Maintenance teams in very tall halls need to look at roof steel, lamps, pipes and sprinklers without scaffolding or a lift. They need a tethered helium blimp that carries a small camera up under the roof, and a ground unit that lets it up, holds it and brings it down. One trained person must be able to run it. That person walks it over the floor and watches the live picture on a tablet, which is not part of the supply.

People work below, so the blimp must stay where it is if the operator lets go, even after the camera equipment has been taken off. Air under the roof is often warmer than at the floor, and this must not burst the hull. The camera must be able to look at both roof and floor. The ground unit has to hold the blimp while standing loose, and must also fit the users' trolleys.

This is a middle-priced product. Cost matters, but not ahead of safe holding. Processes and suppliers are open.

| Target or limit | Value |
|---|---|
| Yearly volume | 60 |
| Roof height; camera height above the floor | up to 55 m; at least 50 m |
| Hung camera equipment, with battery | up to 0.55 kg |
| Running time on one charge | 6 h |
| Draught or walking speed | up to 1 m/s |
| Hall air; roof warmer than floor | 10 to 35 °C; up to 10 K |
| Inflated size | under 5 m long; through a 2 m wide door |
| Ground unit | within 350 × 450 × 550 mm, under 12 kg |
| Bringing down from 50 m | under 3 min |
| Hand force on the hauling control | 200 N without damage |
| Trolley fixing | four M10 bolts on 200 × 300 mm |
| Helium hose | 16 mm outside |
| Charger | 9 V, plug 5.5 × 2.1 mm |

---

**How much gas lifts the camera**

Helium of ordinary purity lifts about 1.0 kg per cubic metre in air of 20 °C. The fixed loads are 0.55 kg of equipment, 0.3 kg of line and 0.12 kg of rigging. Hull and fins come on top, and they grow with the size.

I choose a teardrop 4.0 m long and 1.43 m across, which holds 3.75 m³. Its 13.6 m² of skin at 125 g/m² weighs 1.70 kg, or about 1.87 kg with tapes, patches and valves. Fins add 0.32 kg. The sum is 3.16 kg, so about 0.6 kg (5.8 N) of free lift is left with all the line out.

- At 3.5 m the volume falls to 2.5 m³ and the load only to about 2.65 kg, so it does not fly.
- At the 5 m limit it needs twice the helium, and the 1.79 m hull would have only 0.1 m each side in the door.
- PVC film 0.18 mm thick weighs about 230 g/m². That is 3.1 kg of skin, which uses up the free lift.

A sphere has less skin but no heading, so the picture would turn with every draught. Propellers would add weight and noise; the operator's walking moves the blimp instead.

**How long the line must be**

Side-on in a 1 m/s draught the hull feels roughly 0.6 N/m² × 4 m² = 2.4 N. Against 5.8 N of lift the line leans 22°. The camera hangs 1.9 m below the tether ring, and some turns stay on the spool. A 50 m line misses the target even in still air. With 60 m the camera reaches about 57 m in still air, and 53 m if the whole line leans 22°. At 45 °C under the roof the gas lifts 8 % less. Only 0.3 kg of free lift is then left, and the lean at the reel grows to about 37°. At the hull, which also pulls up the line's own 0.3 kg, it is about 21°, so the camera still reaches about 50 m.

**Warm air under the roof**

Rising 60 m takes 7 mbar off the outside pressure, and 10 K of warmth adds 35 mbar inside. A rigid hull would see 42 mbar more. Cloth gives: at an estimated stiffness of 100 N/mm the rise is about 16 mbar. The hull is therefore filled soft, to 3 mbar, and a relief valve in the nose cap opens at 20 mbar. At 25 mbar a seam carries 0.0025 N/mm² × 714 mm = 1.8 N/mm. Half of a 25 mm tape then bears 0.14 MPa. That the bond holds this at 45 °C without creeping isn't shown yet; a taped seam must hang under load to prove it. An inner air bag would hold the pressure steadier, but it costs weight and a blower. The price of leaving it out is topping up after cooling.

Eight gores are laser cut flat from polyurethane-coated nylon and butted under outside tapes. Caps lap over the tape ends, so no butt is left open. Everything on the gas skin is bonded; nothing is sewn through it. A two-part screw valve in the tail takes the 16 mm hose. It has a non-return disc and a stopper, and unscrews to empty the hull.

**Keeping a heading**

The tether ring sits at station 1,385 and the fins start at about 3,040, so the hull swings nose to the draught. Four fins stand as an X. Each is 50 g/m² ripstop nylon stretched by a 3 mm glass-fibre rod. Two carbon tubes, 3 mm outside and 2 mm inside, carry the brace lines' pull to the root and buckle at 19 N. Glass-fibre tubes of that size would buckle at about a third of it. A fin comes off once its brace lines and tail cord are untied, two nylon screws are out and its hook tape is peeled.

The hull is drawn 18° nose up and rides at an estimated 19 to 23°, because the fins are heavy and far aft. I accept this, since the package hangs plumb on its own cord.

**The camera package**

The case and lid are printed in PA12, because 60 a year does not pay for a mould. A 150° micro camera turns between two ears, held by rubber washers. Its tilt is set by hand before the flight, anywhere from floor to roof. Two 18650 cells hold 7.4 V × 2.6 Ah = 19 Wh; at 2.7 W, six hours take 16 Wh. One board carries fuses, a 5 V converter and the charger. All leads stay in the case except the camera's, which has a loose bight through a window. The hull has no wiring.

**A reel that holds when it is let go**

With the package off, the hull pulls up to 17 N. On a full spool that is 17 N × 90.5 mm = 1.5 N m, or 17 N at a 90 mm crank. A motor would bring a supply and a stop circuit for a load that one hand turns easily, so the reel is cranked directly.

A spring presses a rubber pad on a 140 mm drum: 76 N × 0.6 × 70 mm = 3.2 N m, twice the pull. If the drum were fixed to the shaft, hauling in would need 1.5 + 3.2 = 4.7 N m, or 52 N at the grip. The drum therefore rides on a freewheel and drags only when line runs out. To pay out, the operator cranks back against the brake, with at most 3.2 N m / 90 mm = 36 N at the grip. Three turns of the thumb screw would take the brake right off, and a crank that is let go would then spin and let the blimp run up. A stop screw, set in threadlocker, therefore leaves the thumb screw a tenth of a turn, or 0.2 mm. The spring is squeezed by 6 mm, so this costs 3 % and the brake keeps 3.1 N m. The knob seats on the housing, so nobody can press harder than the spring. An indexing plunger locks the spool for carrying.

The spool is 32 mm wide and fills from 100 to 178 mm across. The line comes off the guide within 4° of straight. A spool 100 mm wide would meet it at 13° and need a level wind. Three bars stand 1.5 mm off the rims, half the line's thickness, and keep slack turns on.

**The reel as anchor**

The 280 × 360 × 8 mm steel foot plate weighs 6.3 kg and brings the reel to about 10 kg, six times the lift. If the line pulled level at the guide, 17 N × 0.43 m = 7.3 N m would stand against about 100 N × 0.125 m = 12 N m. The plate reaches past the grip, so a foot can stand on it, and has 11 mm holes for the trolley bolts. Cheeks are laser-cut, bent aluminium; bars are sawn or turned. The shaft is stainless steel in acetal bushes.

A 200 N push on the grip gives 18 N m. With bending, the shaft sees about 56 MPa beside the crank-side bush and about 90 MPa at the crank's square. The cross pin bears on the printed hub at about 19 MPa. Soft 303 steel yields at no less than 190 MPa, and printed PA12 at about 45 MPa.

**Bought parts, assembly and service**

Valves, rods, cords, swivel, freewheel, plunger, cells, camera and radio are bought. Patches, tabs and root strips go on while each gore lies flat. The gores are then taped one by one. The welder's arm reaches the last seam through the open tail, and the tail cap is glued last over an air bladder, drawn out through the valve neck. In the reel, crank cheek and bars go on first, then the loaded shaft, then the second cheek. The brake comes apart from outside once its stop screw is out.

**Check against the brief**

| Target | Verdict |
|---|---|
| 60 a year | met: no piece made for it needs an injection mould |
| Camera at 50 m under a 55 m roof | met at 20 °C: 53 m at full lean, with the hull's top 3.7 m above the camera; to be tested at 45 °C, where a side-on draught of 1 m/s holds it near 50 m, with no margin; 4 m more line, for which the spool has room, would add about 3 m |
| Looks at roof and floor | tilt met: 96° up or down from level; open: one tilt per flight, and the hull hides the roof overhead, so the buyer must say if that will do |
| 0.55 kg hung | met: about 0.6 kg of lift left at 20 °C and 0.3 kg at 45 °C; masses to be weighed |
| 6 h | met by calculation with a new pack, 19 against 16 Wh; one that holds under 85 % must be replaced |
| 1 m/s | lean at the reel estimated at 22°, or 37° at 45 °C; to be tested |
| Hall air, 10 K warmer roof | relief valve fitted; cloth stiffness, valve flow, seam creep and the freewheel's grip in the warm drum to be tested |
| Inflated size | met: 4.1 m long, 1.64 m across the fins |
| Ground unit | met: 280 × 360 × 448 mm, about 10 kg |
| Down in 3 min | under 2 min at 70 rpm; to be tested with users |
| 200 N on the grip | shaft and hub hold by calculation; whole crank and spool lock to be tested |
| Holds when let go | by calculation: at least 3.1 against 1.5 N m with a new pad, at an assumed friction of 0.6; to be tested, with the pad's wear |
| M10 pattern, hose, charger | met: four 11 mm holes on 200 × 300 mm, 16 mm hose socket, 5.5 × 2.1 mm socket for 9 V |
| Middle price | not costed; parts and hours must be priced before release |
| Live picture on a tablet | not shown: the video is analogue 5.8 GHz, and the receiver that a tablet needs isn't in the model yet |
| One trained person | 17 N hauls it in; walking with reel and tablet to be tested |

Weak spots remain. The hull hides about 15° to each side of straight up, 25° forward and 50° aft. With the camera tilted straight up, the case fills nearly half its picture. The camera's heading follows the draught. Letting out all the line rubs the brake pad along about 60 m of drum, and each millimetre that wears off takes 0.5 N m from the brake. After 2 mm the brass shoe meets the drum and may not hold, so a wear limit must be set. The guide stands 0.195 m from the far feet, so an upward pull of more than 12 N m / 0.195 m, or about 60 N, tips a loose reel unless someone stands on the plate. The worst snatch on the line has yet to be worked out; if it is higher, an elastic length in the line must soften it.

design.py (build123d, millimetres) builds the pieces and their assembly, and ends with product, the parts list, where each made piece names the folder of its shop programs. Its other words: bodies: what moves as one, the first standing still; joins: how the copies of a body hold; joints: a tree, each at 0 in the pose drawn; holds_by: the pair that keeps a setting, or hand, or load; stops: copies that meet at the end of a range; couples: gears, screws, belts and cables; springs: their two ends; cables: drawn only; order: each copy with the way it comes from, and how far; show: about six seconds of the product at work; stands: false if it is held, hung or bolted down; comes_out: pulls right out; slack: loose by nature, but captive; yearly: how many are made in a year; spec: the ratings, loads, sizes and flows of such a product; drives: what moves each axis; tools: tool points with their payload; balances: it walks, flies, swims or balances; tolerances: datums, sizes and fits that matter, by piece. Part 1 of 3:

FILE: design.py
"""Tethered helium blimp that carries an inspection camera under the roof of a hall, with its hand reel."""

import math

from build123d import *


# ---------------------------------------------------------------- envelope
# Hull frame: the nose at the origin, x aft along the axis, z up. A station is an x; a clock angle turns about x from the top.
HULL_LENGTH = 4000
NOSE_HEIGHT = 6000
TRIM = 18
HULL_ARCS = [(400, 60), (840, 17), (3000, 0), (4400, -17.5)]  # radius, and slope at its end; a straight cone follows
TAIL_RADIUS = 80
SKIN = 0.25
GORES = 8
TAPE_WIDTH = 25  # seam tape, outside over the butt of two gores
NOSE_OPENING = 110  # along the skin from the nose to the gore tips
TAIL_OPENING = 60  # the same from the tail tip: the gores take the tail's rounding, and leave its cap all but flat
CAP_LAP = 25  # over gores and tapes alike, so that the cap shuts the end of every butt

# Two-part screw valve in the tail tip: gas goes in past a non-return disc, and the body unscrews to empty the hull
NECK_FLANGE_D, NECK_FLANGE = 60, 2
NECK_D, NECK_LENGTH, NECK_WINGS = 31, 20, (56, 3)  # two fingers hold the wings while the body is turned
VALVE_THREAD, VALVE_PITCH = 22, 3
SEAL_BORE, SEAL_DEPTH = 25.4, 9  # squeezes the greased O-ring by 15 %
VALVE_HEAD, VALVE_LAND, VALVE_LENGTH = (36, 8), (25.2, 8), 19
HOSE_SOCKET, THROAT, SPIDER = (16, 12), 14, (2, 3)  # takes the fill hose of 16, or a gauge whose probe lifts the disc
DISC_D, DISC, DISC_STEM, DISC_LIFT = 17.5, 1.5, 3, 4
PLUG_HEAD, PLUG_LENGTH, PLUG_SQUEEZE, PLUG_TAB = (22, 2), 9, 0.3, (12, 2, 10)
LANYARD_D = 1.5
ORING_BORE, ORING_CORD = 22, 2
GROOVE_WIDTH, GROOVE_AT = 2.8, 4  # seat of an O-ring 22 x 2, its middle below the head

RELIEF_STATION, RELIEF_CLOCK = 6, 270
RELIEF_FLANGE, RELIEF_D, RELIEF_HEIGHT, RELIEF_WALL = (54, 1.5), 30, 12, 1.5
RELIEF_BORE, RELIEF_SEAT, RELIEF_DISC_D, RELIEF_PORTS = 20, 3, 22, (6, 9, 5)

# Anchor patches and tabs
FRONT_STATION, REAR_STATION = 1150, 2920
ANCHOR_CLOCKS = (180, 135, 225)  # the front patch on the keel, and the two rear ones
PATCH_D = 150  # cut flat and curved round the hull; the gas bellies it by 1 mm along the hull too
STRIP_WIDTH, STRIP_LENGTH, STRIP_AT = 25, 120, 24
STRIP_RAMP, STRIP_FOLD, SELVEDGE = 20, 1, 1  # slope and radius where a strip climbs onto the tab; the flat at each end of a curve
ANCHOR_TAB = dict(width=25, thick=1, foot=40, leg=10, loop=3, droop=0)
NOSE_TAB = dict(width=25, thick=1, foot=25, leg=10, loop=3, droop=2.5)
BRACE_TAB = dict(width=12, thick=0.5, foot=20, leg=5, loop=1.5, droop=0)

# ---------------------------------------------------------------- fins
# Fin frame: x is the station, y the distance from the hull's axis.
FIN_CLOCKS = (45, 135, 225, 315)
FIN_CLOTH = 0.1  # ripstop nylon of 50 g/m2
RIM_START, RIM_SLOPE = (3062, 432), 58
RIM_LEGS = [(40, None), (800, 25), (420, 0), (50, None), (370, -60), (720, -90), (210, None)]
RIM_WIDTH, SLEEVE_SLOPE = 24, 55
POCKET, POCKET_GAP = 20, 80  # the rods slide into the sleeve at this gap
NOTCH = [(4035, 102), (4058, 70)]  # the fins reach past the tail tip and leave the valve free
ROOT_GAP = 2
ROD_D = 3
TIP_D, TIP_BORE, TIP_LENGTH, TIP_END = 4.5, 3.1, 14, 2
FERRULE_D, FERRULE_WALL, FERRULE_LENGTH = 4.5, 0.6, 40
ROOT_STATION, ROOT_LENGTH = 3515, 820
ROOT_CLOTH, ROOT_FOOT, ROOT_WEB, LOOP_TAPE = 0.5, 20, 28, 20  # hook tape on the hull and loop tape on the fin
ROOT_SCREW_AT, ROOT_SCREW_HEIGHT, ROOT_WASHER = 385, 18, (5.3, 15, 1.2)
BATTEN_LENGTH, BATTEN_BORE, BATTEN_HEM = 445, 2, 5  # two a fin, square to the hull: they carry the brace lines' pull from the rim down to the root strip
BRACE_STATIONS = (3300, 3700)  # of the tabs on the hull
BRACE_BESIDE, BRACE_INSET, BRACE_LOBE = 35, 20, 14  # along the rim from a batten's head, and in from the rim
EYELET_BORE, EYELET_D, EYELET_RIM = 3, 4, (8, 0.4)
TAIL_TIE_D, TAIL_TIE_AT, TAIL_TIE_HOLE = 2, 8, 3  # a cord links the four fins' corners behind the tail tip

# ---------------------------------------------------------------- rigging
TETHER_RING_AT, JUNCTION_AT = (1385, 980), (1895, 1110)  # station, and depth under the axis
RING_BORE, RING_WIRE = 20, 3
LINK_WIRE, LINK_WIDTH, LINK_LENGTH = 3.5, 10, 29  # screw link 3.5, inner sizes
LINK_GATE, LINK_GATE_AT, LINK_NUT = 5.5, 10.3, (6, 10)
EYE_BORE, EYE_WIRE = 10, 2  # swivel
BARREL_D, BARREL_LENGTH, STEM_D, STEM_LENGTH, STEM_HEAD = 9, 18, 3, 6, (6, 2)
BRIDLE_D, NOSE_LINE_D, TETHER_D, BRACE_D = 5, 4, 3, 1
KNOT, TAB_LOOP, FORK = 1.3, 55, 170  # a knot's radius in cord diameters; a loop's length at a tab; where the package line's falls part
NOSE_LINE, PACKAGE_DROP, STEADY_LINE = 2000, 1455, 410
TETHER_LENGTH, TETHER_TAIL, TETHER_SPARE = 60000, 490, 120  # a stopper knot ends the tail, and is hauled no nearer to the reel than the spare

# ---------------------------------------------------------------- package
# Case frame, seen from the lid: the origin on the front face at the top, x toward the nose, y up, z toward the lid.
CASE_OUTLINE = [(44, 0), (-44, 0), (-44, -140), (-60, -172), (-60, -262), (54, -203), (44, -172)]
CASE_DEPTH, CASE_WALL, CASE_CORNER, CASE_EDGE = 50, 2.4, 8, 2
LID, LID_LIP, LID_PLAY = 2.4, 8, 0.5  # the lip keeps the lid flat between its screws
LID_SCREWS = [(36, -8), (-36, -8), (-52, -249), (44.5, -199)]
POST_D, INSERT_D, INSERT_LENGTH = 12, 4, 5
VENT_ROWS, VENT_SLOT, VENT_PITCH, VENTS = [(8, -82), (6, -168)], (22, 2.5), 7, 7  # the power and charge lamps show through the upper row
EYE_PAD_D, EYE_PAD = 18, 6
BOLT_EYE_BORE, BOLT_EYE_WIRE, BOLT_COLLAR, BOLT_SHANK = 14, 4, (12, 3), 16  # eye bolt M5
LUGS, LUG_RADIUS, LUG_WIRE = [(-33, 6), (-42, -260)], 7, 5
PACK, PACK_AT, PACK_SEAT = (68, 19, 37), (0, -36), 9  # two 18650 cells side by side
CRADLE_WALL, CRADLE_HEIGHT, CRADLE_PLAY = 2, 26, 0.5
FOAM = (56, 14, 6)  # open-cell polyurethane, squeezed to 4 by about 4 N
BOARD, BOARD_CORNER, BOARD_AT, BOARD_HOLES, BOARD_SEAT = (64, 56, 1.6), 3, (6, -82), (56, 48), 11
SOCKETS = {"BT1": (14, 22, 3), "J2": (-6, 22, 2), "J3": (-12, -22, 4), "J4": (12, -22, 4), "J5": (25, -12, 2)}  # on the board: x, y, ways
SOCKET_PITCH, SOCKET_WIDTH, SOCKET_HEIGHT, PLUG_HEIGHT = 2.5, 5.8, 7, 10  # JST XH
SWITCH_AT, SWITCH_CUTOUT = (8, -126), (19.8, 13)  # cut-out of a 21 x 15 rocker switch in a wall of 2 to 3
GUARD, GUARD_WALL, GUARD_HEIGHT = (28, 20), 2, 7  # a collar that stands 2 above the rocker
CHARGE_AT, CHARGE_THREAD = -128, 8  # panel socket M8 x 1 for a 5.5 x 2.1 plug, in the forward wall
RADIO, RADIO_AT, RADIO_HOLES, RADIO_SEAT = 28, (16, -168), 20, 9
CAMERA, CAMERA_DEPTH, CAMERA_TAP, CAMERA_AT = 19, 14, 4, (-28, -203)  # micro camera of 19 mm, which pivots on an M2 hole in each side
CAMERA_OUT, CAMERA_TILT, TILT_LIMIT = 9, 45, 96  # its pivot in front of the case; degrees above level, set by hand before the flight; where the lens meets the case
EAR, EAR_RADIUS, EAR_ROOT, WINDOW = 4, 8, 30, 32
FRICTION, FRICTION_SQUEEZE = (12, 1), 0.15  # rubber washers between camera and ears
MODULE_BOARD = 1.6
LENS_D, LENS_LENGTH, CAMERA_PLUG = 14, 12, (7, 4, 3)  # M12 lens
ANTENNA_AT, SMA_D = -95, 6.35  # SMA bulkhead, 1/4-36
WHIP_D, WHIP = 9, [(85, None), (60, -28), (22, None)]

# ---------------------------------------------------------------- hand reel on the floor
# Reel frame: the origin on the floor under the axle, which lies along y with the crank toward -y.
REEL_X = 1460
FOOT_D, FOOT_HEIGHT, FOOT_GRID = 20, 5, (250, 330)
PLATE, PLATE_CORNER = (280, 360, 8), 18  # the blimp's anchor: the reel weighs six times the 17 N that the bare hull lifts; it reaches past the grip, as a tread
FIXING_HOLES, FIXING_D = (200, 300), 11  # for M10 bolts, where it is to stand at working height on a bench or trolley
CHEEK, CHEEK_WIDTH, CHEEK_HEIGHT, CHEEK_CORNER = 3, 210, 435, 25
CHEEK_SPAN, CHEEK_FOOT, CHEEK_BEND = 108, 32, 3
CHEEK_SCREWS = (170, 150)
AXLE = 190  # above the plate
BUSH_BORE, BUSH_SEAT, BUSH_PRESS, BUSH_LENGTH, BUSH_FLANGE = 16, 20, 0.1, 9, (26, 3)
CLIP, CLIP_GROOVE, CLIP_PLAY = 1.2, (19, 1.3), 0.3  # circlip DIN 471, 20 x 1.2
SHAFT_D, JOURNAL_D, SHAFT_TAIL, COLLAR_D = 16, 15.75, 64, 22  # the press closes a bush's bore, and leaves 0.15 of play
SQUARE, SQUARE_LENGTH, SQUARE_PLAY = 12, 4.5, 0.3  # shaft, pin and crank bear 200 N on the grip
SPOOL_D, SPOOL_CORE, SPOOL_WIDTH, SPOOL_FLANGE, SPOOL_WALL = 210, 100, 32, 3, 3  # narrow and deep, so that the line fills it without a level wind
SPOOL_AT = -16  # its middle along the axle; this and the other places on the axle count toward the crank
HUB_D, HUB_BORE, HUB_NOSE_D, END_PLAY = 34, 16.5, 24, 0.5
SPOOL_BOLTS, SPOOL_BOLT_AT, SPOOL_BOSS_D, SPOOL_WINDOW_D, SPOOL_WINDOW_AT = 4, 41, 13, 20, 33
PIN_D, PIN_HOLE, PIN_LENGTH, PIN_AT = 5, 5.3, 32, -43
WOUND_D = 178  # all 60 m, at 9 mm2 a turn
KEEPER_GAP, KEEPER_CLOCKS = 1.5, (135, 225)  # two bars and the brake's bar stand half a line's thickness off the rims, so that no slack turn gets over them
LOCK_HOLES, LOCK_HOLE_D, LOCK_AT = 12, 7.5, 96
PLUNGER_D, PLUNGER_STROKE, PLUNGER_THREAD, PLUNGER_HEX, PLUNGER_KNOB = 6, 6, (12, 1.5, 20), (14, 6), (25, 22.5)  # GN 617.1, size 6
# The brake's drum rides on a freewheel: it stands still while line is hauled in, and holds the spool whenever the crank is let go
FREEWHEEL_BORE, FREEWHEEL_RACE, FREEWHEEL_D, FREEWHEEL, FREEWHEEL_PRESS = 17, 27, 40, 12, 0.02  # CSK 17, on an n6 seat
DRUM_PRESS, DRUM_BAND = 0.04, (-0.005, 0.011)  # its bore in the drum is 40 R6, so that the aluminium still grips the ring when it is warm
DRUM_D, DRUM, DRUM_AT, DRUM_LIP = 140, 16, 26, (34, 3)
BRAKE_BAR, BRAKE_BAR_SCREWS, BRAKE_CLOCK = (50, 12), 30, 45
BRAKE_THREAD, BRAKE_PITCH, BRAKE_TURNS = 16, 2, 0.1  # all the play that a screw in the housing leaves the knob, so that nobody can ease the brake in use
HOUSING_D, HOUSING_FLANGE, HOUSING_SCREWS, HOUSING_NOSE, HOUSING_MOUTH = 28, (48, 10), 36, (22, 44), (16.5, 10)
STOP_D, STOP_AT = 4, 6
KNOB_D, KNOB, THUMB_LENGTH, THUMB_NECK_D = 30, 10, 32, 11
SPRING_D, SPRING_WIRE, SPRING_COILS, SPRING_FREE, SPRING_FITTED = 13, 1.8, 6, 26, 20  # 76 N when the knob seats: the brake holds 3.2 N m, twice what the bare hull pulls
SHOE_D, SHOE_LENGTH, SHOE_STEM, PAD_D, PAD = 13.85, 30, (8.5, 18.5), 13, 2
PAD_SQUEEZE = 0.3  # the drum sinks into the rubber, and bears on its whole face
CRANK_AT, CRANK, CRANK_RADIUS, CRANK_ENDS = 92, 5, 90, (32, 20)  # the grip's screw passes the cheek by more than a finger's 25
SLEEVE_D, SLEEVE_WALL, SLEEVE_LENGTH = 12, 2.5, 65
GRIP_D, GRIP_WAIST, GRIP_BORE, GRIP_LENGTH = 24, 18, 12.5, 64
BAR, BAR_AT, BAR_SCREWS = (32, 12), (-70, 410), 20  # the line comes off the guide within 4 degrees of straight
GUIDE_BORE, GUIDE_LENGTH, GUIDE_MOUTH = 10, 17, 2
HANDLE_D, HANDLE_AT = 20, (6, 410)  # over the middle of the weight, with 50 for the fingers all round
TAP_DEPTH, DRILL_DEPTH, TAP_DRILL = 14, 17, {4: 3.3, 5: 4.2, 6: 5, 16: 14}
CLEAR = {2: 2.4, 3: 3.6, 5: 5.5, 6: 6.6, 8: 8.4, 12: 12.4, 22: 22.4, 34: 34.5}  # clearance holes
WASHER = {5: (5.3, 10, 1), 6: (6.4, 18, 1.6)}  # ISO 7089 and ISO 7093

UP = (Align.CENTER, Align.CENTER, Align.MIN)
DOWN = (Align.CENTER, Align.CENTER, Align.MAX)


# ================================================================ lines of tangent arcs and straights
def sin(degrees):
    return math.sin(math.radians(degrees))


def cos(degrees):
    return math.cos(math.radians(degrees))


def solve(rising, low, high):
    """Where a function that rises from low to high passes 0."""
    for _ in range(50):
        middle = (low + high) / 2
        low, high = (middle, high) if rising(middle) < 0 else (low, middle)
    return low


class Course:
    """A smooth line. A leg is (radius, slope at its end) or (length, None); a run is a distance along it, an offset lies to its left."""

    def __init__(self, start, slope, legs):
        self.legs, self.marks = [], [0]
        for size, end in legs:
            turn = 0 if end is None else end - slope
            length = size * math.radians(abs(turn)) if turn else size
            self.legs.append((start, slope, turn, length))
            self.marks.append(self.marks[-1] + length)
            start, slope = self.at(self.marks[-1]), slope + turn
        self.length = self.marks[-1]

    def leg(self, run):
        return max(k for k in range(len(self.legs)) if self.marks[k] <= run or k == 0)

    def slope(self, run):
        k = self.leg(run)
        _, slope, turn, length = self.legs[k]
        return slope + turn * (run - self.marks[k]) / length

    def at(self, run, offset=0):
        k, now = self.leg(run), self.slope(run)
        (x, y), slope, turn, length = self.legs[k]
        if turn:
            radius = length / math.radians(turn)
            x, y = x + radius * (sin(now) - sin(slope)), y - radius * (cos(now) - cos(slope))
        else:
            x, y = x + (run - self.marks[k]) * cos(slope), y + (run - self.marks[k]) * sin(slope)
        return x - offset * sin(now), y + offset * cos(now)

    def run_to(self, x):
        return solve(lambda run: self.at(run)[0] - x, 0, self.length)

    def edges(self, first, last, offset=0):
        runs = [first, *(m for m in self.marks if first + 1e-6 < m < last - 1e-6), last]
        spans = [(self.at(a, offset), self.at((a + b) / 2, offset), self.at(b, offset), self.legs[self.leg((a + b) / 2)][2]) for a, b in zip(runs, runs[1:])]
        return [Edge.make_three_point_arc(a, b, c) if turn else Edge.make_line(a, c) for a, b, c, turn in spans]

    def band(self, first, last, low, high):
        """The face between two offsets."""
        ends = [Edge.make_line(self.at(run, low), self.at(run, high)) for run in (first, last)]
        return Face(Wire([*self.edges(first, last, low), *self.edges(first, last, high), *ends]))

    def across(self, run, z=0):
        """The plane square to the line: its x is the offset, its y the z of the drawing."""
        return Plane((*self.at(run), z), x_dir=(-sin(self.slope(run)), cos(self.slope(run)), 0), z_dir=(cos(self.slope(run)), sin(self.slope(run)), 0))


def both_ways(height, legs):
    """The symmetric course whose right half runs from (0, height), level at first, through the legs."""
    half = Course((0, height), 0, legs)
    back = [(size, None if end is None else -slope) for (size, end), (_, slope, _, _) in zip(legs, half.legs)][:0:-1]
    middle = (2 * legs[0][0], None) if legs[0][1] is None else legs[0]
    x, y = half.at(half.length)
    return Course((-x, y), -half.slope(half.length), [*back, middle, *legs[1:]])


def hull_meridian():
    front = Course((0, 0), 90, HULL_ARCS)
    (station, radius), slope = front.at(front.length), HULL_ARCS[-1][1]
    cone = (HULL_LENGTH - station - TAIL_RADIUS * (1 + sin(slope))) / cos(slope)
    return Course((0, 0), 90, [*HULL_ARCS, (cone, None), (TAIL_RADIUS, -90), (radius + cone * sin(slope) - TAIL_RADIUS * cos(slope), None)])


MERIDIAN = hull_meridian()
CONE_END, GORE_END = MERIDIAN.marks[-3], MERIDIAN.length - TAIL_OPENING
GORE_ANGLE = 360 / GORES
RIM = Course(RIM_START, RIM_SLOPE, RIM_LEGS)
RIM_TOP = (RIM.marks[3] + RIM.marks[4]) / 2
ROOT_RUN = MERIDIAN.run_to(ROOT_STATION)
ROOT_HOLES = [MERIDIAN.at(ROOT_RUN + side * ROOT_SCREW_AT, ROOT_SCREW_HEIGHT) for side in (-1, 1)]
ROOT_SLOPE = HULL_ARCS[-1][1]
ROOT_MIDDLE = Pos(*MERIDIAN.at(ROOT_RUN)) * Rot(0, 0, ROOT_SLOPE)  # in the fin's frame: x aft along its root, y square to the hull


def batten_head(run):
    """Where a batten's tip meets the ridge of the rim, seen from the middle of the root."""
    return (ROOT_MIDDLE.inverse() * Pos(*RIM.at(run, -TIP_D - 2 * SKIN))).position


BATTEN_RUNS = [solve(lambda run: batten_head(run).Y - ROOT_CLOTH - BATTEN_LENGTH, end, RIM_TOP) for end in (0, RIM.length)]
BRACE_HOLES = [RIM.at(run + side * BRACE_BESIDE, -BRACE_INSET) for run, side in zip(BATTEN_RUNS, (1, -1))]
TAIL_TIE = RIM.at(RIM.length + TAIL_TIE_AT)


def on_skin(station, offset=0):
    """The place on top of the hull at a station: x aft along the skin, z out of it."""
    run = MERIDIAN.run_to(station)
    x, radius = MERIDIAN.at(run, offset)
    return Pos(x, 0, radius) * Rot(0, -MERIDIAN.slope(run), 0)


def skin_section(first, last, low, high, angle):
    """A layer of the skin, ready to be revolved through an angle that is centred on the top."""
    return MERIDIAN.band(first, last, low, high).rotate(Axis.X, 90 - angle / 2)


# ================================================================ envelope
RELIEF_PLACE = Rot(RELIEF_CLOCK, 0, 0) * on_skin(RELIEF_STATION)


def make_gore():
    with BuildPart() as gore:
        revolve(skin_section(NOSE_OPENING, GORE_END, -SKIN, 0, GORE_ANGLE), Axis.X, GORE_ANGLE)
    return gore.part


def seam_band(first, last, low, high, width):
    with BuildPart() as band:
        revolve(skin_section(first, last, low, high, GORE_ANGLE), Axis.X, GORE_ANGLE)
        Box(2 * HULL_LENGTH, width, HULL_LENGTH, mode=Mode.INTERSECT)
    return band.part


def make_seam_tape():
    """Sold on a roll; the seam welder lays it on."""
    return seam_band(NOSE_OPENING, GORE_END, 0, SKIN, TAPE_WIDTH)


def under_cap(first, last, depth, face):
    """The hull's end with the eight tapes on it, from a depth out to a cap's inner (0) or outer face, and a little past its rim."""
    tape = seam_band(max(first - 2, NOSE_OPENING - 2 * face), min(last + 2, GORE_END + 2 * face), -SKIN, face + SKIN, TAPE_WIDTH + 4 * face)
    with BuildPart() as end:
        revolve(MERIDIAN.band(max(first - 4, 0), min(last + 4, MERIDIAN.length), -depth, face), Axis.X)
        with Locations(*[Rot((k + 0.5) * GORE_ANGLE, 0, 0) for k in range(GORES)]):
            add(tape)
        with Locations(RELIEF_PLACE if first == 0 else Pos(HULL_LENGTH, 0, 0) * Rot(0, 90, 0)):
            Cylinder((RELIEF_D if first == 0 else NECK_D) / 2, 4 * depth, mode=Mode.SUBTRACT)
    return end.part


NOSE_CAP_RUNS, TAIL_CAP_RUNS = (0, NOSE_OPENING + CAP_LAP), (GORE_END - CAP_LAP, MERIDIAN.length)


def end_cap(first, last):
    """Steps up over the end of each tape and down onto the gores again."""
    outside, inside = under_cap(first, last, 2, SKIN), under_cap(first, last, 3, 0)
    with BuildPart() as cap:
        revolve(MERIDIAN.band(first, last, -1, 1), Axis.X)
        add(outside, mode=Mode.INTERSECT)
        add(inside, mode=Mode.SUBTRACT)
    return cap.part


def make_nose_cap():
    return end_cap(*NOSE_CAP_RUNS)


def make_tail_cap():
    return end_cap(*TAIL_CAP_RUNS)


def make_fill_neck():
    """Its flange is bonded on the tail cap, at z = 0."""
    with BuildPart() as neck:
        Cylinder(NECK_FLANGE_D / 2, NECK_FLANGE, align=UP)
        Box(*NECK_WINGS, NECK_LENGTH - 2, align=UP)
        fillet(neck.edges().filter_by(Axis.Y).group_by(Axis.Z)[-1], 4)
        Cylinder(NECK_D / 2, NECK_LENGTH, align=UP)
        with Locations((0, 0, NECK_LENGTH)):
            CounterBoreHole(VALVE_THREAD / 2, SEAL_BORE / 2, SEAL_DEPTH)
        chamfer(neck.edges().group_by(Axis.Z)[-1].sort_by(SortBy.RADIUS)[0], 1)  # leads the O-ring in
        with Locations(WING_EYE):
            Cylinder(LANYARD_D, NECK_WINGS[1], mode=Mode.SUBTRACT)
    return neck.part


WING_EYE = Pos(NECK_WINGS[0] / 2 - 4, 0, NECK_LENGTH - 6) * Rot(90, 0, 0)
PLUG_EYE = Pos(0, 0, PLUG_HEAD[1] + PLUG_TAB[2] - 4) * Rot(90, 0, 0)


def make_valve_body():
    """Its head seats on the neck, at z = 0."""
    with BuildPart() as body:
        Cylinder(VALVE_HEAD[0] / 2, VALVE_HEAD[1], align=UP)
        Cylinder(VALVE_LAND[0] / 2, VALVE_LAND[1], align=DOWN)
        Cylinder(VALVE_THREAD / 2, VALVE_LENGTH, align=DOWN)
        chamfer(body.edges().group_by(Axis.Z)[0] + body.edges().group_by(Axis.Z)[-1], 1)
        with PolarLocations(VALVE_HEAD[0] / 2 + 2, 8):
            Cylinder(4, VALVE_HEAD[1], align=UP, mode=Mode.SUBTRACT)  # finger flutes
        with BuildSketch(Plane.XZ):
            with Locations((ORING_BORE / 2, -GROOVE_AT)):
                Rectangle(ORING_CORD, GROOVE_WIDTH, align=(Align.MIN, Align.CENTER))
        revolve(axis=Axis.Z, mode=Mode.SUBTRACT)
        with Locations((0, 0, VALVE_HEAD[1])):
            CounterBoreHole(THROAT / 2, HOSE_SOCKET[0] / 2, HOSE_SOCKET[1])
        with Locations((0, 0, -VALVE_LENGTH)):
            Box(THROAT + 1, *SPIDER, align=UP)
            Cylinder(DISC_STEM / 2 + 1, SPIDER[1], align=UP)
            Cylinder(DISC_STEM / 2 + 0.03, SPIDER[1], align=UP, mode=Mode.SUBTRACT)
    return body.part


def make_valve_disc():
    """Shut, about the body's origin: its spring and the gas press it on the body's inner end."""
    with BuildPart() as disc:
        with Locations((0, 0, -VALVE_LENGTH)):
            Cylinder(DISC_D / 2, DISC, align=DOWN)
            Cylinder(DISC_STEM / 2, SPIDER[1] + DISC_LIFT, align=UP)
            with Locations((0, 0, SPIDER[1] + DISC_LIFT)):
                Cylinder(DISC_STEM / 2 + 1, DISC, align=UP)
    return disc.part


def make_plug():
    """A soft stopper for the hose's socket, as a second seal; its head seats at z = 0."""
    with BuildPart() as plug:
        Cylinder(PLUG_HEAD[0] / 2, PLUG_HEAD[1], align=UP)
        Cylinder((HOSE_SOCKET[0] + PLUG_SQUEEZE) / 2, PLUG_LENGTH, align=DOWN)
        chamfer(plug.edges().group_by(Axis.Z)[0], 1)
        Cylinder(HOSE_SOCKET[0] / 2 - 2, PLUG_LENGTH, align=DOWN, mode=Mode.SUBTRACT)
        with Locations((0, 0, PLUG_HEAD[1])):
            Box(*PLUG_TAB, align=UP)
        fillet(plug.edges().filter_by(Axis.Y).group_by(Axis.Z)[-1], 4)
        with Locations(PLUG_EYE):
            Cylinder(LANYARD_D, PLUG_TAB[1], mode=Mode.SUBTRACT)
    return plug.part


def make_relief_valve():
    """Its soft flange is bonded inside the nose cap, and takes the cap's curve."""
    (flange_d, flange), nose = RELIEF_FLANGE, HULL_ARCS[0][0]
    lip = Course((0, 0), 0, [(nose, -math.degrees(flange_d / 2 / nose))])
    with BuildPart() as valve:
        revolve(Plane.XZ * lip.band(RELIEF_BORE / 2, lip.length, -flange, 0), Axis.Z)
        with Locations((0, 0, -2 * flange)):
            Cylinder(RELIEF_D / 2, RELIEF_HEIGHT + 2 * flange, align=UP)
            Cylinder(RELIEF_BORE / 2, RELIEF_SEAT + 2 * flange, align=UP, mode=Mode.SUBTRACT)
        fillet(valve.edges().group_by(Axis.Z)[-1], 1)
        with Locations((0, 0, RELIEF_SEAT)):
            Cylinder(RELIEF_D / 2 - RELIEF_WALL, RELIEF_HEIGHT - RELIEF_SEAT - RELIEF_WALL, align=UP, mode=Mode.SUBTRACT)
            with PolarLocations(RELIEF_D / 2, RELIEF_PORTS[0]):
                Box(6 * RELIEF_WALL, *RELIEF_PORTS[1:], align=UP, mode=Mode.SUBTRACT)
        with Locations((0, 0, RELIEF_SEAT + DISC + DISC_LIFT)):
            Cylinder(DISC_STEM, RELIEF_HEIGHT - RELIEF_SEAT - DISC - DISC_LIFT, align=UP)  # guides the stem, and stops the disc
            Hole(DISC_STEM / 2 + 0.03)
    return valve.part


def make_relief_disc():
    with BuildPart() as disc:
        with Locations((0, 0, RELIEF_SEAT)):
            Cylinder(RELIEF_DISC_D / 2, DISC, align=UP)
            Cylinder(DISC_STEM / 2, RELIEF_HEIGHT - RELIEF_SEAT, align=UP)
    return disc.part


def girth_radius(station):
    """Of the skin's curve round the hull."""
    run = MERIDIAN.run_to(station)
    return MERIDIAN.at(run)[1] / cos(MERIDIAN.slope(run))


def patch_course(station):
    radius = girth_radius(station) + SKIN / 2
    return both_ways(SKIN / 2, [(radius, -math.degrees((PATCH_D / 2 - SELVEDGE) / radius)), (SELVEDGE, None)])


def patch(station):
    """The round doubler that spreads a bridle leg's pull, about its own middle."""
    course = patch_course(station)
    with BuildPart() as doubler:
        extrude(Plane.YZ * course.band(-SELVEDGE, course.length + SELVEDGE, -SKIN / 2, SKIN / 2), PATCH_D, both=True)
        with BuildSketch():
            with BuildLine():
                Spline(*[(PATCH_D / 2 * cos(angle), course.at(PATCH_D / 2 * (1 + sin(angle)))[0]) for angle in range(0, 360, 10)], periodic=True)
            make_face()
        extrude(amount=PATCH_D, both=True, mode=Mode.INTERSECT)
    return doubler.part


def make_front_patch():
    return patch(FRONT_STATION)


def make_rear_patch():
    return patch(REAR_STATION)


def strip_course(station):
    """A cross strip lies round the hull on the patch, and steps over a foot of the anchor tab."""
    radius, edge, top = girth_radius(station) + 1.5 * SKIN, ANCHOR_TAB["width"] / 2, ANCHOR_TAB["thick"]
    landing = edge + top / sin(STRIP_RAMP) + 2 * SELVEDGE
    ramp = (top + (landing - SELVEDGE) ** 2 / 2 / radius - 2 * STRIP_FOLD * (1 - cos(STRIP_RAMP))) / sin(STRIP_RAMP)
    slope = lambda run: -math.degrees(run / radius)
    legs = [(edge, None), (STRIP_FOLD, -STRIP_RAMP), (ramp, None), (STRIP_FOLD, slope(landing)), (SELVEDGE, None), (radius, slope(STRIP_LENGTH / 2 - SELVEDGE)), (SELVEDGE, None)]
    return both_ways(top + SKIN / 2, legs)


def folded(course, thick, width):
    """A strip along x whose section follows a course."""
    with BuildPart() as strip:
        extrude(Plane.YZ * course.band(0, course.length, -thick / 2, thick / 2), width / 2, both=True)
    return strip.part


def make_front_strip():
    return folded(strip_course(FRONT_STATION), SKIN, STRIP_WIDTH)


def make_rear_strip():
    return folded(strip_course(REAR_STATION), SKIN, STRIP_WIDTH)


def tab_course(width, thick, foot, leg, loop, droop):
    """The middle of a webbing that is folded to a T: foot, upright, loop, upright, foot."""
    fold = 1.5 * thick
    legs = [(foot, None), (fold, 90), (leg, None), (loop + thick / 2, -90), (leg, None), (fold, -droop), (foot, None)]
    trial = Course((0, 0), droop, legs)
    half = trial.at(trial.length)[0] / 2
    nose = HULL_ARCS[0][0] + SKIN
    return Course((-half, (nose + thick / 2 - half * sin(droop)) / cos(droop) - nose), droop, legs)


def tab_eye(sizes):
    """The height at which a cord lies in a tab's loop."""
    course = tab_course(**sizes)
    return course.at(course.length / 2)[1] - sizes["thick"] / 2 - sizes["loop"]


def tab(sizes):
    course = tab_course(**sizes)
    with BuildPart() as webbing:
        extrude(Plane.XZ * course.band(0, course.length, -sizes["thick"] / 2, sizes["thick"] / 2), sizes["width"] / 2, both=True)
    return webbing.part


def make_anchor_tab():
    return tab(ANCHOR_TAB)


def make_nose_tab():
    return tab(NOSE_TAB)


def make_brace_tab():
    return tab(BRACE_TAB)


# ================================================================ fins
ROOT_FOLD = 1.5 * ROOT_CLOTH
FIN_ROOT = FIN_CLOTH / 2 + ROOT_CLOTH
ROOT_COURSE = Course((ROOT_FOOT - FIN_ROOT - ROOT_CLOTH, ROOT_CLOTH / 2), 180, [(ROOT_FOOT - 2 * ROOT_CLOTH, None), (ROOT_FOLD, 90), (ROOT_WEB - 2 * ROOT_CLOTH, None)])
ROD_HEIGHT = (FIN_CLOTH + TIP_D) / 2
BATTEN_HEIGHT = ROD_HEIGHT + SKIN  # its head lies on the hem of the rim's sleeve
BATTEN_SLEEVE = BATTEN_LENGTH - RIM_WIDTH - 2 * BATTEN_HEM
SLEEVE_RUNS, POCKET_RUNS = (0, RIM.length - POCKET - POCKET_GAP), (RIM.length - POCKET, RIM.length)


def make_root_strip():
    """An L of hook tape with the hooks inside the fold: its foot lies under the fin with the smooth back bonded to the hull, and the hooks of its web face the fin."""
    with BuildPart() as strip:
        extrude(Plane.YZ * ROOT_COURSE.band(0, ROOT_COURSE.length, -ROOT_CLOTH / 2, ROOT_CLOTH / 2), ROOT_LENGTH / 2, both=True)
        with Locations(Plane.XZ), Locations((-ROOT_SCREW_AT, ROOT_SCREW_HEIGHT), (ROOT_SCREW_AT, ROOT_SCREW_HEIGHT)):
            Cylinder(CLEAR[5] / 2, ROOT_FOOT, mode=Mode.SUBTRACT)
    return strip.part


def make_loop_tape():
    """Sewn along a fin's root: the hook tape grips it, and it doubles the cloth at the screws."""
    with BuildPart() as tape:
        with BuildSketch():
            Rectangle(ROOT_LENGTH, LOOP_TAPE)
            with GridLocations(2 * ROOT_SCREW_AT, 0, 2, 1):
                Circle(CLEAR[5] / 2, mode=Mode.SUBTRACT)
        extrude(amount=ROOT_CLOTH)
    return tape.part


def rim_outline(first=0, last=RIM.length):
    with BuildSketch() as outline:
        add(RIM.band(first, last, -RIM_WIDTH / 2, RIM_WIDTH / 2))
        with Locations(*[RIM.at(run) for run in (0, RIM.length) if run in (first, last)]):
            Circle(RIM_WIDTH / 2)
    return outline.sketch


def make_fin_skin():
    edge = RIM_WIDTH / 2
    lead = MERIDIAN.at(MERIDIAN.run_to(RIM_START[0] - 2 * edge), ROOT_GAP)
    with BuildPart() as skin:
        with BuildSketch(Plane.XY.offset(-FIN_CLOTH / 2)):
            with BuildLine():
                add(RIM.edges(0, RIM.length, edge))
                ThreePointArc(RIM.at(RIM.length, edge), RIM.at(RIM.length + edge), RIM.at(RIM.length, -edge))
                Polyline(RIM.at(RIM.length, -edge), *NOTCH[::-1], MERIDIAN.at(CONE_END, ROOT_GAP), lead, RIM.at(0, edge))
            make_face()
            with Locations(*ROOT_HOLES):
                Circle(CLEAR[5] / 2, mode=Mode.SUBTRACT)
            with Locations(*BRACE_HOLES):
                Circle(EYELET_D / 2, mode=Mode.SUBTRACT)
            with Locations(TAIL_TIE):
                Circle(TAIL_TIE_HOLE / 2, mode=Mode.SUBTRACT)
        extrude(amount=FIN_CLOTH)
    return skin.part


def make_rim_facing():
    """Doubles the skin behind the rod and round the eyelets of the brace lines."""
    with BuildPart() as facing:
        with BuildSketch(Plane.XY.offset(-FIN_CLOTH / 2)):
            add(rim_outline())
            with Locations(*BRACE_HOLES):
                Circle(BRACE_LOBE)
                Circle(EYELET_D / 2, mode=Mode.SUBTRACT)
            with Locations(TAIL_TIE):
                Circle(TAIL_TIE_HOLE / 2, mode=Mode.SUBTRACT)
        extrude(amount=-FIN_CLOTH)
    return facing.part


def rim_bead(radius, first, last):
    """The ridge that cloth makes over the rod, closed and round where the rim ends."""
    x, y = radius * sin(SLEEVE_SLOPE), radius * cos(SLEEVE_SLOPE)
    base = x + (y + TIP_D / 2) * cos(SLEEVE_SLOPE) / sin(SLEEVE_SLOPE)
    with BuildSketch() as section:
        with BuildLine():
            Polyline((x, y), (base, -TIP_D / 2), (-base, -TIP_D / 2), (-x, y))
            ThreePointArc((-x, y), (0, radius), (x, y))
        make_face()
    with BuildPart() as bead:
        sweep(RIM.across(first, ROD_HEIGHT) * section.sketch, Wire(RIM.edges(first, last)).moved(Pos(0, 0, ROD_HEIGHT)))
        half = section.sketch.face().split(Plane.YZ)
        run, turn = (0, 0) if first == 0 else (RIM.length, 180)
        revolve(RIM.across(run, ROD_HEIGHT) * Rot(0, turn, 0) * half, Axis((*RIM.at(run), 0), (0, 0, 1)), 180)
    return bead.part


def rod_cover(first, last):
    """Bias tape from the roll, sewn down on both sides of the rod's way."""
    outside, inside = rim_bead(TIP_D / 2 + SKIN, first, last), rim_bead(TIP_D / 2, first, last)
    with BuildPart() as cover:
        extrude(Pos(0, 0, FIN_CLOTH / 2) * rim_outline(first, last), SKIN, dir=(0, 0, 1))
        add(outside)
        add(inside, mode=Mode.SUBTRACT)
        with Locations(TAIL_TIE):
            Hole(TAIL_TIE_HOLE / 2)
    return cover.part


def make_rim_sleeve():
    return rod_cover(*SLEEVE_RUNS)


def make_rod_pocket():
    """Pulled over the rod's rear tip, as on a kite."""
    return rod_cover(*POCKET_RUNS)


def rim_rod(first, last):
    """Sold straight; the sleeve holds it bent, and so it stretches the skin."""
    with BuildPart() as rod:
        with BuildSketch(RIM.across(first)):
            Circle(ROD_D / 2)
        sweep(path=Wire(RIM.edges(first, last)))
    return rod.part


def make_front_rod():
    return rim_rod(TIP_END, RIM_TOP)


def make_rear_rod():
    return rim_rod(RIM_TOP, RIM.length - TIP_END)


def make_batten():
    """Carbon tube, to keep the tail light; it buckles at 19 N. It stands on the root strip's foot at z = 0, with a tip on each end."""
    with BuildPart() as batten:
        with Locations((0, 0, TIP_END)):
            Cylinder(ROD_D / 2, BATTEN_LENGTH - 2 * TIP_END, align=UP)
        Hole(BATTEN_BORE / 2)
    return batten.part


def batten_course():
    """The section of a batten's sleeve: a ridge between two hems."""
    ridge, fold = (TIP_D + FIN_CLOTH) / 2, 5 * FIN_CLOTH
    flank = (BATTEN_HEIGHT - FIN_CLOTH + ridge * cos(SLEEVE_SLOPE) - fold * (1 - cos(SLEEVE_SLOPE))) / sin(SLEEVE_SLOPE)
    return both_ways(BATTEN_HEIGHT + ridge, [(ridge, -SLEEVE_SLOPE), (flank, None), (fold, 0), (BATTEN_HEM, None)])


def make_batten_sleeve():
    return folded(batten_course(), FIN_CLOTH, BATTEN_SLEEVE)


def make_eyelet():
    """Its rim bears on the skin at z = 0, and its barrel is closed in the washer behind the facing."""
    with BuildPart() as eyelet:
        Cylinder(EYELET_RIM[0] / 2, EYELET_RIM[1], align=UP)
        Cylinder(EYELET_D / 2, 2 * FIN_CLOTH + EYELET_RIM[1], align=DOWN)
        Hole(EYELET_BORE / 2)
    return eyelet.part


def make_eyelet_washer():
    return tube(EYELET_RIM[0], EYELET_D, EYELET_RIM[1], DOWN)


def make_rod_tip():
    with BuildPart() as tip:
        Cylinder(TIP_D / 2, TIP_LENGTH, align=UP)
        fillet(tip.edges().sort_by(Axis.Z)[0], 1)
        with Locations((0, 0, TIP_LENGTH)):
            Hole(TIP_BORE / 2, TIP_LENGTH - TIP_END)
    return tip.part


def tube(outside, bore, length, align=UP):
    with BuildPart() as ring:
        Cylinder(outside / 2, length, align=align)
        Cylinder(bore / 2, length, align=align, mode=Mode.SUBTRACT)
    return ring.part


def make_ferrule():
    return tube(FERRULE_D, FERRULE_D - 2 * FERRULE_WALL, FERRULE_LENGTH, Align.CENTER)


# ================================================================ rigging hardware; each hangs along z
EYE_RADIUS = (EYE_BORE + EYE_WIRE) / 2
EYE_REACH = EYE_BORE / 2 + EYE_WIRE + 1  # from the upper eye's middle to the barrel
BARREL_EYE = BARREL_LENGTH + EYE_RADIUS - 0.5
LINK_RADIUS, RING_RADIUS = (LINK_WIDTH + LINK_WIRE) / 2, (RING_BORE + RING_WIRE) / 2


def make_ring():
    with BuildPart() as ring:
        Torus(RING_RADIUS, RING_WIRE / 2, rotation=(90, 0, 0))
    return ring.part


def make_screw_link():
    """The origin is where it bears, inside its upper end."""
    straight = LINK_LENGTH - LINK_WIDTH
    with BuildPart() as link:
        with Locations((0, 0, -LINK_LENGTH / 2)):
            for turn in (0, 180):
                with Locations(Rot(turn, 0, 0) * Pos(0, 0, straight / 2) * Rot(90, 90, 0)):
                    Torus(LINK_RADIUS, LINK_WIRE / 2, major_angle=180, align=None)
            with Locations((0, LINK_RADIUS), (0, -LINK_RADIUS)):
                Cylinder(LINK_WIRE / 2, straight)
        with Locations((0, LINK_RADIUS, -LINK_GATE_AT)):
            Cylinder(LINK_WIRE, LINK_GATE, mode=Mode.SUBTRACT)
    return link.part


def make_link_nut():
    with BuildPart() as nut:
        extrude(*hexagon(LINK_NUT[0], -LINK_NUT[1] / 2, LINK_NUT[1]))
        Hole(LINK_WIRE / 2)
    return nut.part


def make_swivel_spindle():
    """The origin of both halves is the top of the barrel."""
    with BuildPart() as spindle:
        with Locations((0, 0, EYE_REACH)):
            Torus(EYE_RADIUS, EYE_WIRE / 2, rotation=(90, 0, 0))
        Cylinder(STEM_D / 2 + 1, EYE_WIRE, align=UP)
        Cylinder(STEM_D / 2, STEM_LENGTH, align=DOWN)
        with Locations((0, 0, -STEM_LENGTH)):
            Cylinder(STEM_HEAD[0] / 2, STEM_HEAD[1], align=DOWN)
    return spindle.part


def make_swivel_barrel():
    with BuildPart() as barrel:
        Cylinder(BARREL_D / 2, BARREL_LENGTH, align=DOWN)
        fillet(barrel.edges().filter_by(GeomType.CIRCLE), 1.5)
        Hole(STEM_D / 2 + 0.04, STEM_LENGTH)
        with Locations((0, 0, -STEM_LENGTH + 0.05)):
            Cylinder(STEM_HEAD[0] / 2 + 0.2, STEM_HEAD[1] + 0.3, align=DOWN, mode=Mode.SUBTRACT)
        with Locations((0, 0, -BARREL_EYE)):
            Torus(EYE_RADIUS, EYE_WIRE / 2, rotation=(0, 90, 0))
    return barrel.part


# ================================================================ package
CASE_MIDDLE = CASE_DEPTH / 2
CASE_SIDE = CASE_OUTLINE[1][0]
EAR_GAP = CAMERA + 2 * (FRICTION[1] - FRICTION_SQUEEZE)
MODULE_POSTS = [  # middle, pattern, height, boss, pilot hole and its depth
    (BOARD_AT, BOARD_HOLES, BOARD_SEAT, 6.5, 2.3, 9),
    (RADIO_AT, (RADIO_HOLES,) * 2, RADIO_SEAT, 5, 1.75, 6),
]


def corners(pattern, middle=(0, 0)):
    return [(middle[0] + i * pattern[0] / 2, middle[1] + j * pattern[1] / 2) for i in (-1, 1) for j in (-1, 1)]


def case_outline(inset=0):
    with BuildSketch() as outline:
        Polygon(*CASE_OUTLINE, align=None)
        fillet(outline.vertices(), CASE_CORNER)
        if inset:
            offset(amount=-inset)
    return outline.sketch


def camera_ears():
    with BuildPart() as ears:
        with BuildSketch(Plane.YZ.offset(EAR_GAP / 2)):
            Polygon((EAR_ROOT / 2, 0), (-EAR_ROOT / 2, 0), (-EAR_RADIUS, -CAMERA_OUT), (EAR_RADIUS, -CAMERA_OUT), align=None)
            with Locations((0, -CAMERA_OUT)):
                Circle(EAR_RADIUS)
                Circle(CLEAR[2] / 2, mode=Mode.SUBTRACT)
        extrude(amount=EAR)
        chamfer(ears.edges().filter_by(GeomType.CIRCLE).group_by(Axis.X)[0].sort_by(SortBy.RADIUS)[-1], 0.6)  # leads the washers in
        mirror(about=Plane.YZ)
    return ears.part


def make_case():
    with BuildPart() as case:
        extrude(case_outline(), CASE_DEPTH, dir=(0, 0, 1))
        fillet(case.edges().group_by(Axis.Z)[0], CASE_EDGE)
        # Lugs for the second fall of the package line and for the steadying line
        with Locations(*[(x, y, CASE_MIDDLE) for x, y in LUGS]):
            Torus(LUG_RADIUS, LUG_WIRE / 2)
        extrude(Pos(0, 0, CASE_WALL) * case_outline(CASE_WALL), CASE_DEPTH, dir=(0, 0, 1), mode=Mode.SUBTRACT)
        # Posts with heat-set inserts for the lid
        with Locations(*[(x, y, CASE_WALL) for x, y in LID_SCREWS]):
            Cylinder(POST_D / 2, CASE_DEPTH - CASE_WALL, align=UP)
        with Locations(*[(x, y, CASE_DEPTH) for x, y in LID_SCREWS]):
            Hole(INSERT_D / 2, INSERT_LENGTH + 2)
        # Bosses for board and radio
        for middle, pattern, height, boss, pilot, depth in MODULE_POSTS:
            with Locations(*[(x, y, height) for x, y in corners(pattern, middle)]):
                Cylinder(boss / 2, height - CASE_WALL, align=DOWN)
                Hole(pilot / 2, depth)
        # Cradle of the pack
        pocket = [size + 2 * CRADLE_PLAY for size in PACK[:2]]
        with Locations((*PACK_AT, CASE_WALL)):
            Box(pocket[0] + 2 * CRADLE_WALL, pocket[1] + 2 * CRADLE_WALL, CRADLE_HEIGHT, align=UP)
            Box(*pocket, CRADLE_HEIGHT, align=UP, mode=Mode.SUBTRACT)
            with GridLocations(PACK[0] * 0.6, 0, 2, 1):
                Box(CRADLE_WALL, pocket[1], PACK_SEAT - CASE_WALL, align=UP)
        # Pad for the eye bolt
        with Locations(Pos(0, 0, CASE_MIDDLE) * Rot(90, 0, 0)):
            Cylinder(EYE_PAD_D / 2, EYE_PAD, align=UP)
            Cylinder(CLEAR[5] / 2, EYE_PAD, align=UP, mode=Mode.SUBTRACT)
        # Two ears for the camera, and the window in which its back and its lead swing
        with Locations((*CAMERA_AT, 0)):
            add(camera_ears())
            Box(EAR_GAP, WINDOW, CASE_WALL, align=UP, mode=Mode.SUBTRACT)
        # The switch in its collar
        with BuildSketch():
            with Locations(SWITCH_AT):
                RectangleRounded(GUARD[0] + 2 * GUARD_WALL, GUARD[1] + 2 * GUARD_WALL, 3 * GUARD_WALL)
                RectangleRounded(*GUARD, 2 * GUARD_WALL, mode=Mode.SUBTRACT)
        extrude(amount=-GUARD_HEIGHT)
        with Locations(SWITCH_AT):
            Box(*SWITCH_CUTOUT, CASE_WALL, align=UP, mode=Mode.SUBTRACT)
        # Charge socket and antenna
        with Locations(Pos(-CASE_SIDE, CHARGE_AT, CASE_MIDDLE) * Rot(0, 90, 0)):
            Cylinder(CLEAR[CHARGE_THREAD] / 2, CASE_WALL, align=DOWN, mode=Mode.SUBTRACT)
        with Locations(Pos(CASE_SIDE, ANTENNA_AT, CASE_MIDDLE) * Rot(0, 90, 0)):
            Cylinder(SMA_D / 2 + 0.15, CASE_WALL, align=UP, mode=Mode.SUBTRACT)
    return case.part


def make_lid():
    """Its inner face is z = 0."""
    with BuildPart() as lid:
        extrude(case_outline(), LID, dir=(0, 0, 1))
        chamfer(lid.edges().group_by(Axis.Z)[-1], 0.8)
        with BuildSketch():
            add(case_outline(CASE_WALL + LID_PLAY))
            add(case_outline(2 * CASE_WALL), mode=Mode.SUBTRACT)
            with Locations(*LID_SCREWS):
                Circle(POST_D / 2 + 1.5, mode=Mode.SUBTRACT)
        extrude(amount=LID_LIP, dir=(0, 0, -1))
        with BuildSketch():
            with Locations(*LID_SCREWS):
                Circle(CLEAR[3] / 2)
            with Locations(*VENT_ROWS), GridLocations(VENT_PITCH, 0, VENTS, 1):
                SlotOverall(*VENT_SLOT, rotation=90)
        extrude(amount=LID, mode=Mode.SUBTRACT)
    return lid.part


def make_foam_pad():
    with BuildPart() as pad:
        with BuildSketch():
            RectangleRounded(*FOAM[:2], 3)
        extrude(amount=FOAM[2])
    return pad.part


def pins(ways):
    return [(k - (ways - 1) / 2) * SOCKET_PITCH for k in range(ways)]


def make_power_board():
    with BuildPart() as board:
        with BuildSketch():
            RectangleRounded(*BOARD[:2], BOARD_CORNER)
            with Locations(*corners(BOARD_HOLES)):
                Circle(1.6, mode=Mode.SUBTRACT)
            with Locations(*[(x + pin, y) for x, y, ways in SOCKETS.values() for pin in pins(ways)]):
                Circle(0.5, mode=Mode.SUBTRACT)
        extrude(amount=BOARD[2])
    return board.part


def make_lead_plug(ways, less=0):
    """JST XHP housing as it sits in its socket, with its key."""
    with BuildPart() as plug:
        with Locations((0, 0, 2)):
            Box(ways * SOCKET_PITCH + 0.7 - less, SOCKET_WIDTH - 1.7 - less, PLUG_HEIGHT - 2, align=UP)
            with Locations((0, SOCKET_WIDTH / 4)):
                Box(1, SOCKET_WIDTH / 2, PLUG_HEIGHT - 2, align=UP)
    return plug.part


def make_socket(ways):
    """JST XH header, upright; it grips its plug."""
    plug = make_lead_plug(ways, 0.06)
    with BuildPart() as socket:
        Box(ways * SOCKET_PITCH + 2.4, SOCKET_WIDTH, SOCKET_HEIGHT, align=UP)
        add(plug, mode=Mode.SUBTRACT)
    return socket.part


def make_pack():
    with BuildPart() as pack:
        with BuildSketch(Plane.YZ):
            with Locations((0, PACK[2] / 2)):
                RectangleRounded(*PACK[1:], 8)
        extrude(amount=PACK[0] / 2, both=True)
    return pack.part


def module_board(size, pattern):
    with BuildSketch() as board:
        RectangleRounded(size, size, 1.5)
        with Locations(*corners((pattern, pattern))):
            Circle(1.2, mode=Mode.SUBTRACT)
    return board.sketch


def make_camera():
    """It pivots about x, and the lens looks along -z."""
    with BuildPart() as camera:
        Box(CAMERA, CAMERA, CAMERA_DEPTH)
        fillet(camera.edges().filter_by(Axis.Z), 2)
        with Locations((0, 0, -CAMERA_DEPTH / 2)):
            Cylinder(LENS_D / 2, LENS_LENGTH, align=DOWN)
            with Locations((0, 0, -LENS_LENGTH)):
                Cone(5.5, 3.5, 1.5, align=UP, mode=Mode.SUBTRACT)
        with Locations((0, 0, CAMERA_DEPTH / 2)):
            Box(*CAMERA_PLUG, align=UP)  # lead's plug
        with Locations(*[Rot(0, 90 * side, 0) * Pos(0, 0, CAMERA / 2) for side in (-1, 1)]):
            Hole(1, CAMERA_TAP)  # M2
    return camera.part


def make_friction_washer():
    return tube(FRICTION[0], CLEAR[2], FRICTION[1])

def make_charge_socket():
    """Its flange bears outside the wall, at z = 0."""
    with BuildPart() as socket:
        Cylinder(5, 2, align=UP)
        Cylinder(CHARGE_THREAD / 2, 8, align=DOWN)
        Cylinder(3.25, 13, align=DOWN)
        with Locations((0, 0, 2)):
            Hole(2.85, 11)
            Cylinder(1, 11, align=DOWN)
    return socket.part


def make_radio():
    with BuildPart() as radio:
        extrude(module_board(RADIO, RADIO_HOLES), MODULE_BOARD)
        with Locations((0, 0, MODULE_BOARD)):
            Box(14, 14, 3, align=UP)  # screening can
            with Locations((0, 11)):
                Box(9, 4, 5, align=UP)  # lead's plug
            with Locations((-11, 0)):
                Cylinder(1.8, 5, align=UP)  # MMCX socket
    return radio.part


def hexagon(flats, z, height):
    """A hexagon at height z, and the height to extrude it."""
    return Plane.XY.offset(z) * Face(Wire.make_polygon([(flats / 2 / cos(30) * cos(60 * k), flats / 2 / cos(30) * sin(60 * k)) for k in range(6)])), height


def make_bulkhead():
    """SMA jack: its shoulder bears inside the wall at z = 0, and its thread points to +z."""
    with BuildPart() as jack:
        extrude(*hexagon(8, -2, 2))
        Cylinder(SMA_D / 2, 11, align=UP)
        Cylinder(2, 9, align=DOWN)
    return jack.part


def make_bulkhead_nut():
    with BuildPart() as nut:
        extrude(*hexagon(8, 0, 2))
        Hole(SMA_D / 2)
    return nut.part


def make_antenna():
    """A bendable whip on an SMA plug, along x."""
    whip = Course((10, 0), 0, WHIP)
    with BuildPart() as antenna:
        with BuildSketch(whip.across(0)):
            Circle(WHIP_D / 2)
        sweep(path=Wire(whip.edges(0, whip.length)))
        fillet(antenna.faces().filter_by(GeomType.PLANE).sort_by(Axis.X)[-1].edges(), 3)
        with Locations(Rot(0, 90, 0)):
            Cylinder(WHIP_D / 2 + 0.5, 10, align=UP)
            Cylinder(SMA_D / 2, 6, align=UP, mode=Mode.SUBTRACT)
    return antenna.part


def make_switch():
    with BuildPart() as switch:
        Box(21, 15, 2, align=UP)
        Box(19, 12.7, 11, align=DOWN)
        with GridLocations(7, 0, 2, 1):
            Box(0.8, 4.8, 17.1, align=DOWN)
        with BuildSketch(Plane.XZ):
            Polygon((-8.3, 2), (8.3, 2), (8.3, 5.1), (-8.3, 3.1), align=None)
        extrude(amount=5, both=True)
    return switch.part


BOLT_EYE_HEIGHT = BOLT_COLLAR[1] + (BOLT_EYE_BORE + BOLT_EYE_WIRE) / 2 + 0.5


def make_eye_bolt():
    with BuildPart() as bolt:
        Cylinder(BOLT_COLLAR[0] / 2, BOLT_COLLAR[1], align=UP)
        Cylinder(2.5, BOLT_SHANK, align=DOWN)
        with Locations((0, 0, BOLT_EYE_HEIGHT)):
            Torus((BOLT_EYE_BORE + BOLT_EYE_WIRE) / 2, BOLT_EYE_WIRE / 2, rotation=(90, 0, 0))
    return bolt.part


# ================================================================ reel; its round pieces lie along their own z
PLATE_TOP = FOOT_HEIGHT + PLATE[2]
HUB_END = CHEEK_SPAN / 2 - BUSH_FLANGE[1] - END_PLAY
SHAFT_END, SHAFT_BODY = CRANK_AT + SQUARE_LENGTH, HUB_END - 1
COLLAR_AT = DRUM_AT + DRUM / 2 - DRUM_LIP[1]  # the freewheel's inner ring lies between the shaft's collar and the spool's hub
FREEWHEEL_AT = COLLAR_AT - FREEWHEEL
BRAKE_BAR_AT = SPOOL_D / 2 + KEEPER_GAP + BRAKE_BAR[1] / 2
BRAKE_GAP = BRAKE_BAR_AT + BRAKE_BAR[1] / 2 - DRUM_D / 2  # from the housing's flange to the drum
HOUSING_LENGTH = PAD - PAD_SQUEEZE + SHOE_LENGTH + SPRING_FITTED + THUMB_LENGTH - BRAKE_GAP
HOUSING_TAP = THUMB_LENGTH + 2 * BRAKE_PITCH
THUMB_NECK = STOP_AT + STOP_D / 2 + BRAKE_TURNS * BRAKE_PITCH
CHEEK_SCREW_AT = (CHEEK_SCREWS[1] - CHEEK_SPAN) / 2  # from the cheek's inner face


def round_axle(clock, radius, aside=0):
    """x and height of a place at a clock angle from the top, toward +x."""
    return radius * sin(clock) + aside * cos(clock), AXLE + radius * cos(clock) - aside * sin(clock)


ROUND_BARS = [HANDLE_AT, *(round_axle(clock, (SPOOL_D + HANDLE_D) / 2 + KEEPER_GAP) for clock in KEEPER_CLOCKS)]
BAR_HOLES = [*((BAR_AT[0] + k * BAR_SCREWS / 2, BAR_AT[1]) for k in (-1, 1)), *(round_axle(BRAKE_CLOCK, BRAKE_BAR_AT, k * BRAKE_BAR_SCREWS / 2) for k in (-1, 1))]


def make_foot_plate():
    with BuildPart() as plate:
        with BuildSketch():
            RectangleRounded(*PLATE[:2], PLATE_CORNER)
            with Locations(*corners(CHEEK_SCREWS)):
                Circle(3, mode=Mode.SUBTRACT)  # M6
            with Locations(*corners(FIXING_HOLES)):
                Circle(FIXING_D / 2, mode=Mode.SUBTRACT)
        extrude(amount=PLATE[2])
    return plate.part


def cheek_holes(side):
    """x, height and diameter; the cheek on the crank's side (-1) is turned about z."""
    holes = [(0, AXLE, BUSH_SEAT), *((side * x, z, CLEAR[6]) for x, z in ROUND_BARS), *((side * x, z, CLEAR[5]) for x, z in BAR_HOLES)]
    if side > 0:
        holes += [(0, AXLE - LOCK_AT, CLEAR[PLUNGER_THREAD[0]])]
    return holes


def cheek(side):
    """Its inner face is y = 0, and its foot points to +y."""
    with BuildPart() as plate:
        with BuildSketch(Plane.YZ) as section:
            Polygon((0, 0), (CHEEK_FOOT, 0), (CHEEK_FOOT, CHEEK), (CHEEK, CHEEK), (CHEEK, CHEEK_HEIGHT), (0, CHEEK_HEIGHT), align=None)
            fillet(section.vertices().sort_by_distance((0, 0))[1], CHEEK_BEND)
            fillet(section.vertices().sort_by_distance((0, 0))[0], CHEEK_BEND + CHEEK)
        extrude(amount=CHEEK_WIDTH / 2, both=True)
        fillet(plate.edges().filter_by(Axis.Y).group_by(Axis.Z)[-1], CHEEK_CORNER)
        fillet(plate.edges().filter_by(Axis.Z).group_by(Axis.Y)[-1], CHEEK)
        with BuildSketch(Plane.XZ):
            for x, z, d in cheek_holes(side):
                with Locations((x, z)):
                    Circle(d / 2)
        extrude(amount=-CHEEK, mode=Mode.SUBTRACT)
        with Locations((0, CHEEK_SCREW_AT, CHEEK)), GridLocations(CHEEK_SCREWS[0], 0, 2, 1):
            Hole(CLEAR[6] / 2, CHEEK)
    return plate.part


def make_crank_cheek():
    return cheek(-1)


def make_brake_cheek():
    return cheek(1)


def clip_groove(wall):
    """The section of a circlip's groove just beyond a wall."""
    return Plane.XZ * Pos(CLIP_GROOVE[0] / 2, wall + CLIP_PLAY) * Rectangle(CLIP, CLIP_GROOVE[1], align=Align.MIN, mode=Mode.PRIVATE)


def make_bush():
    groove = clip_groove(CHEEK)
    with BuildPart() as bush:
        Cylinder(BUSH_FLANGE[0] / 2, BUSH_FLANGE[1], align=DOWN)
        Cylinder((BUSH_SEAT + BUSH_PRESS) / 2, BUSH_LENGTH, align=UP)
        Hole(BUSH_BORE / 2)
        chamfer(bush.edges().group_by(Axis.Z)[-1] + bush.edges().group_by(Axis.Z)[0], 0.5)
        revolve(groove, Axis.Z, mode=Mode.SUBTRACT)
    return bush.part
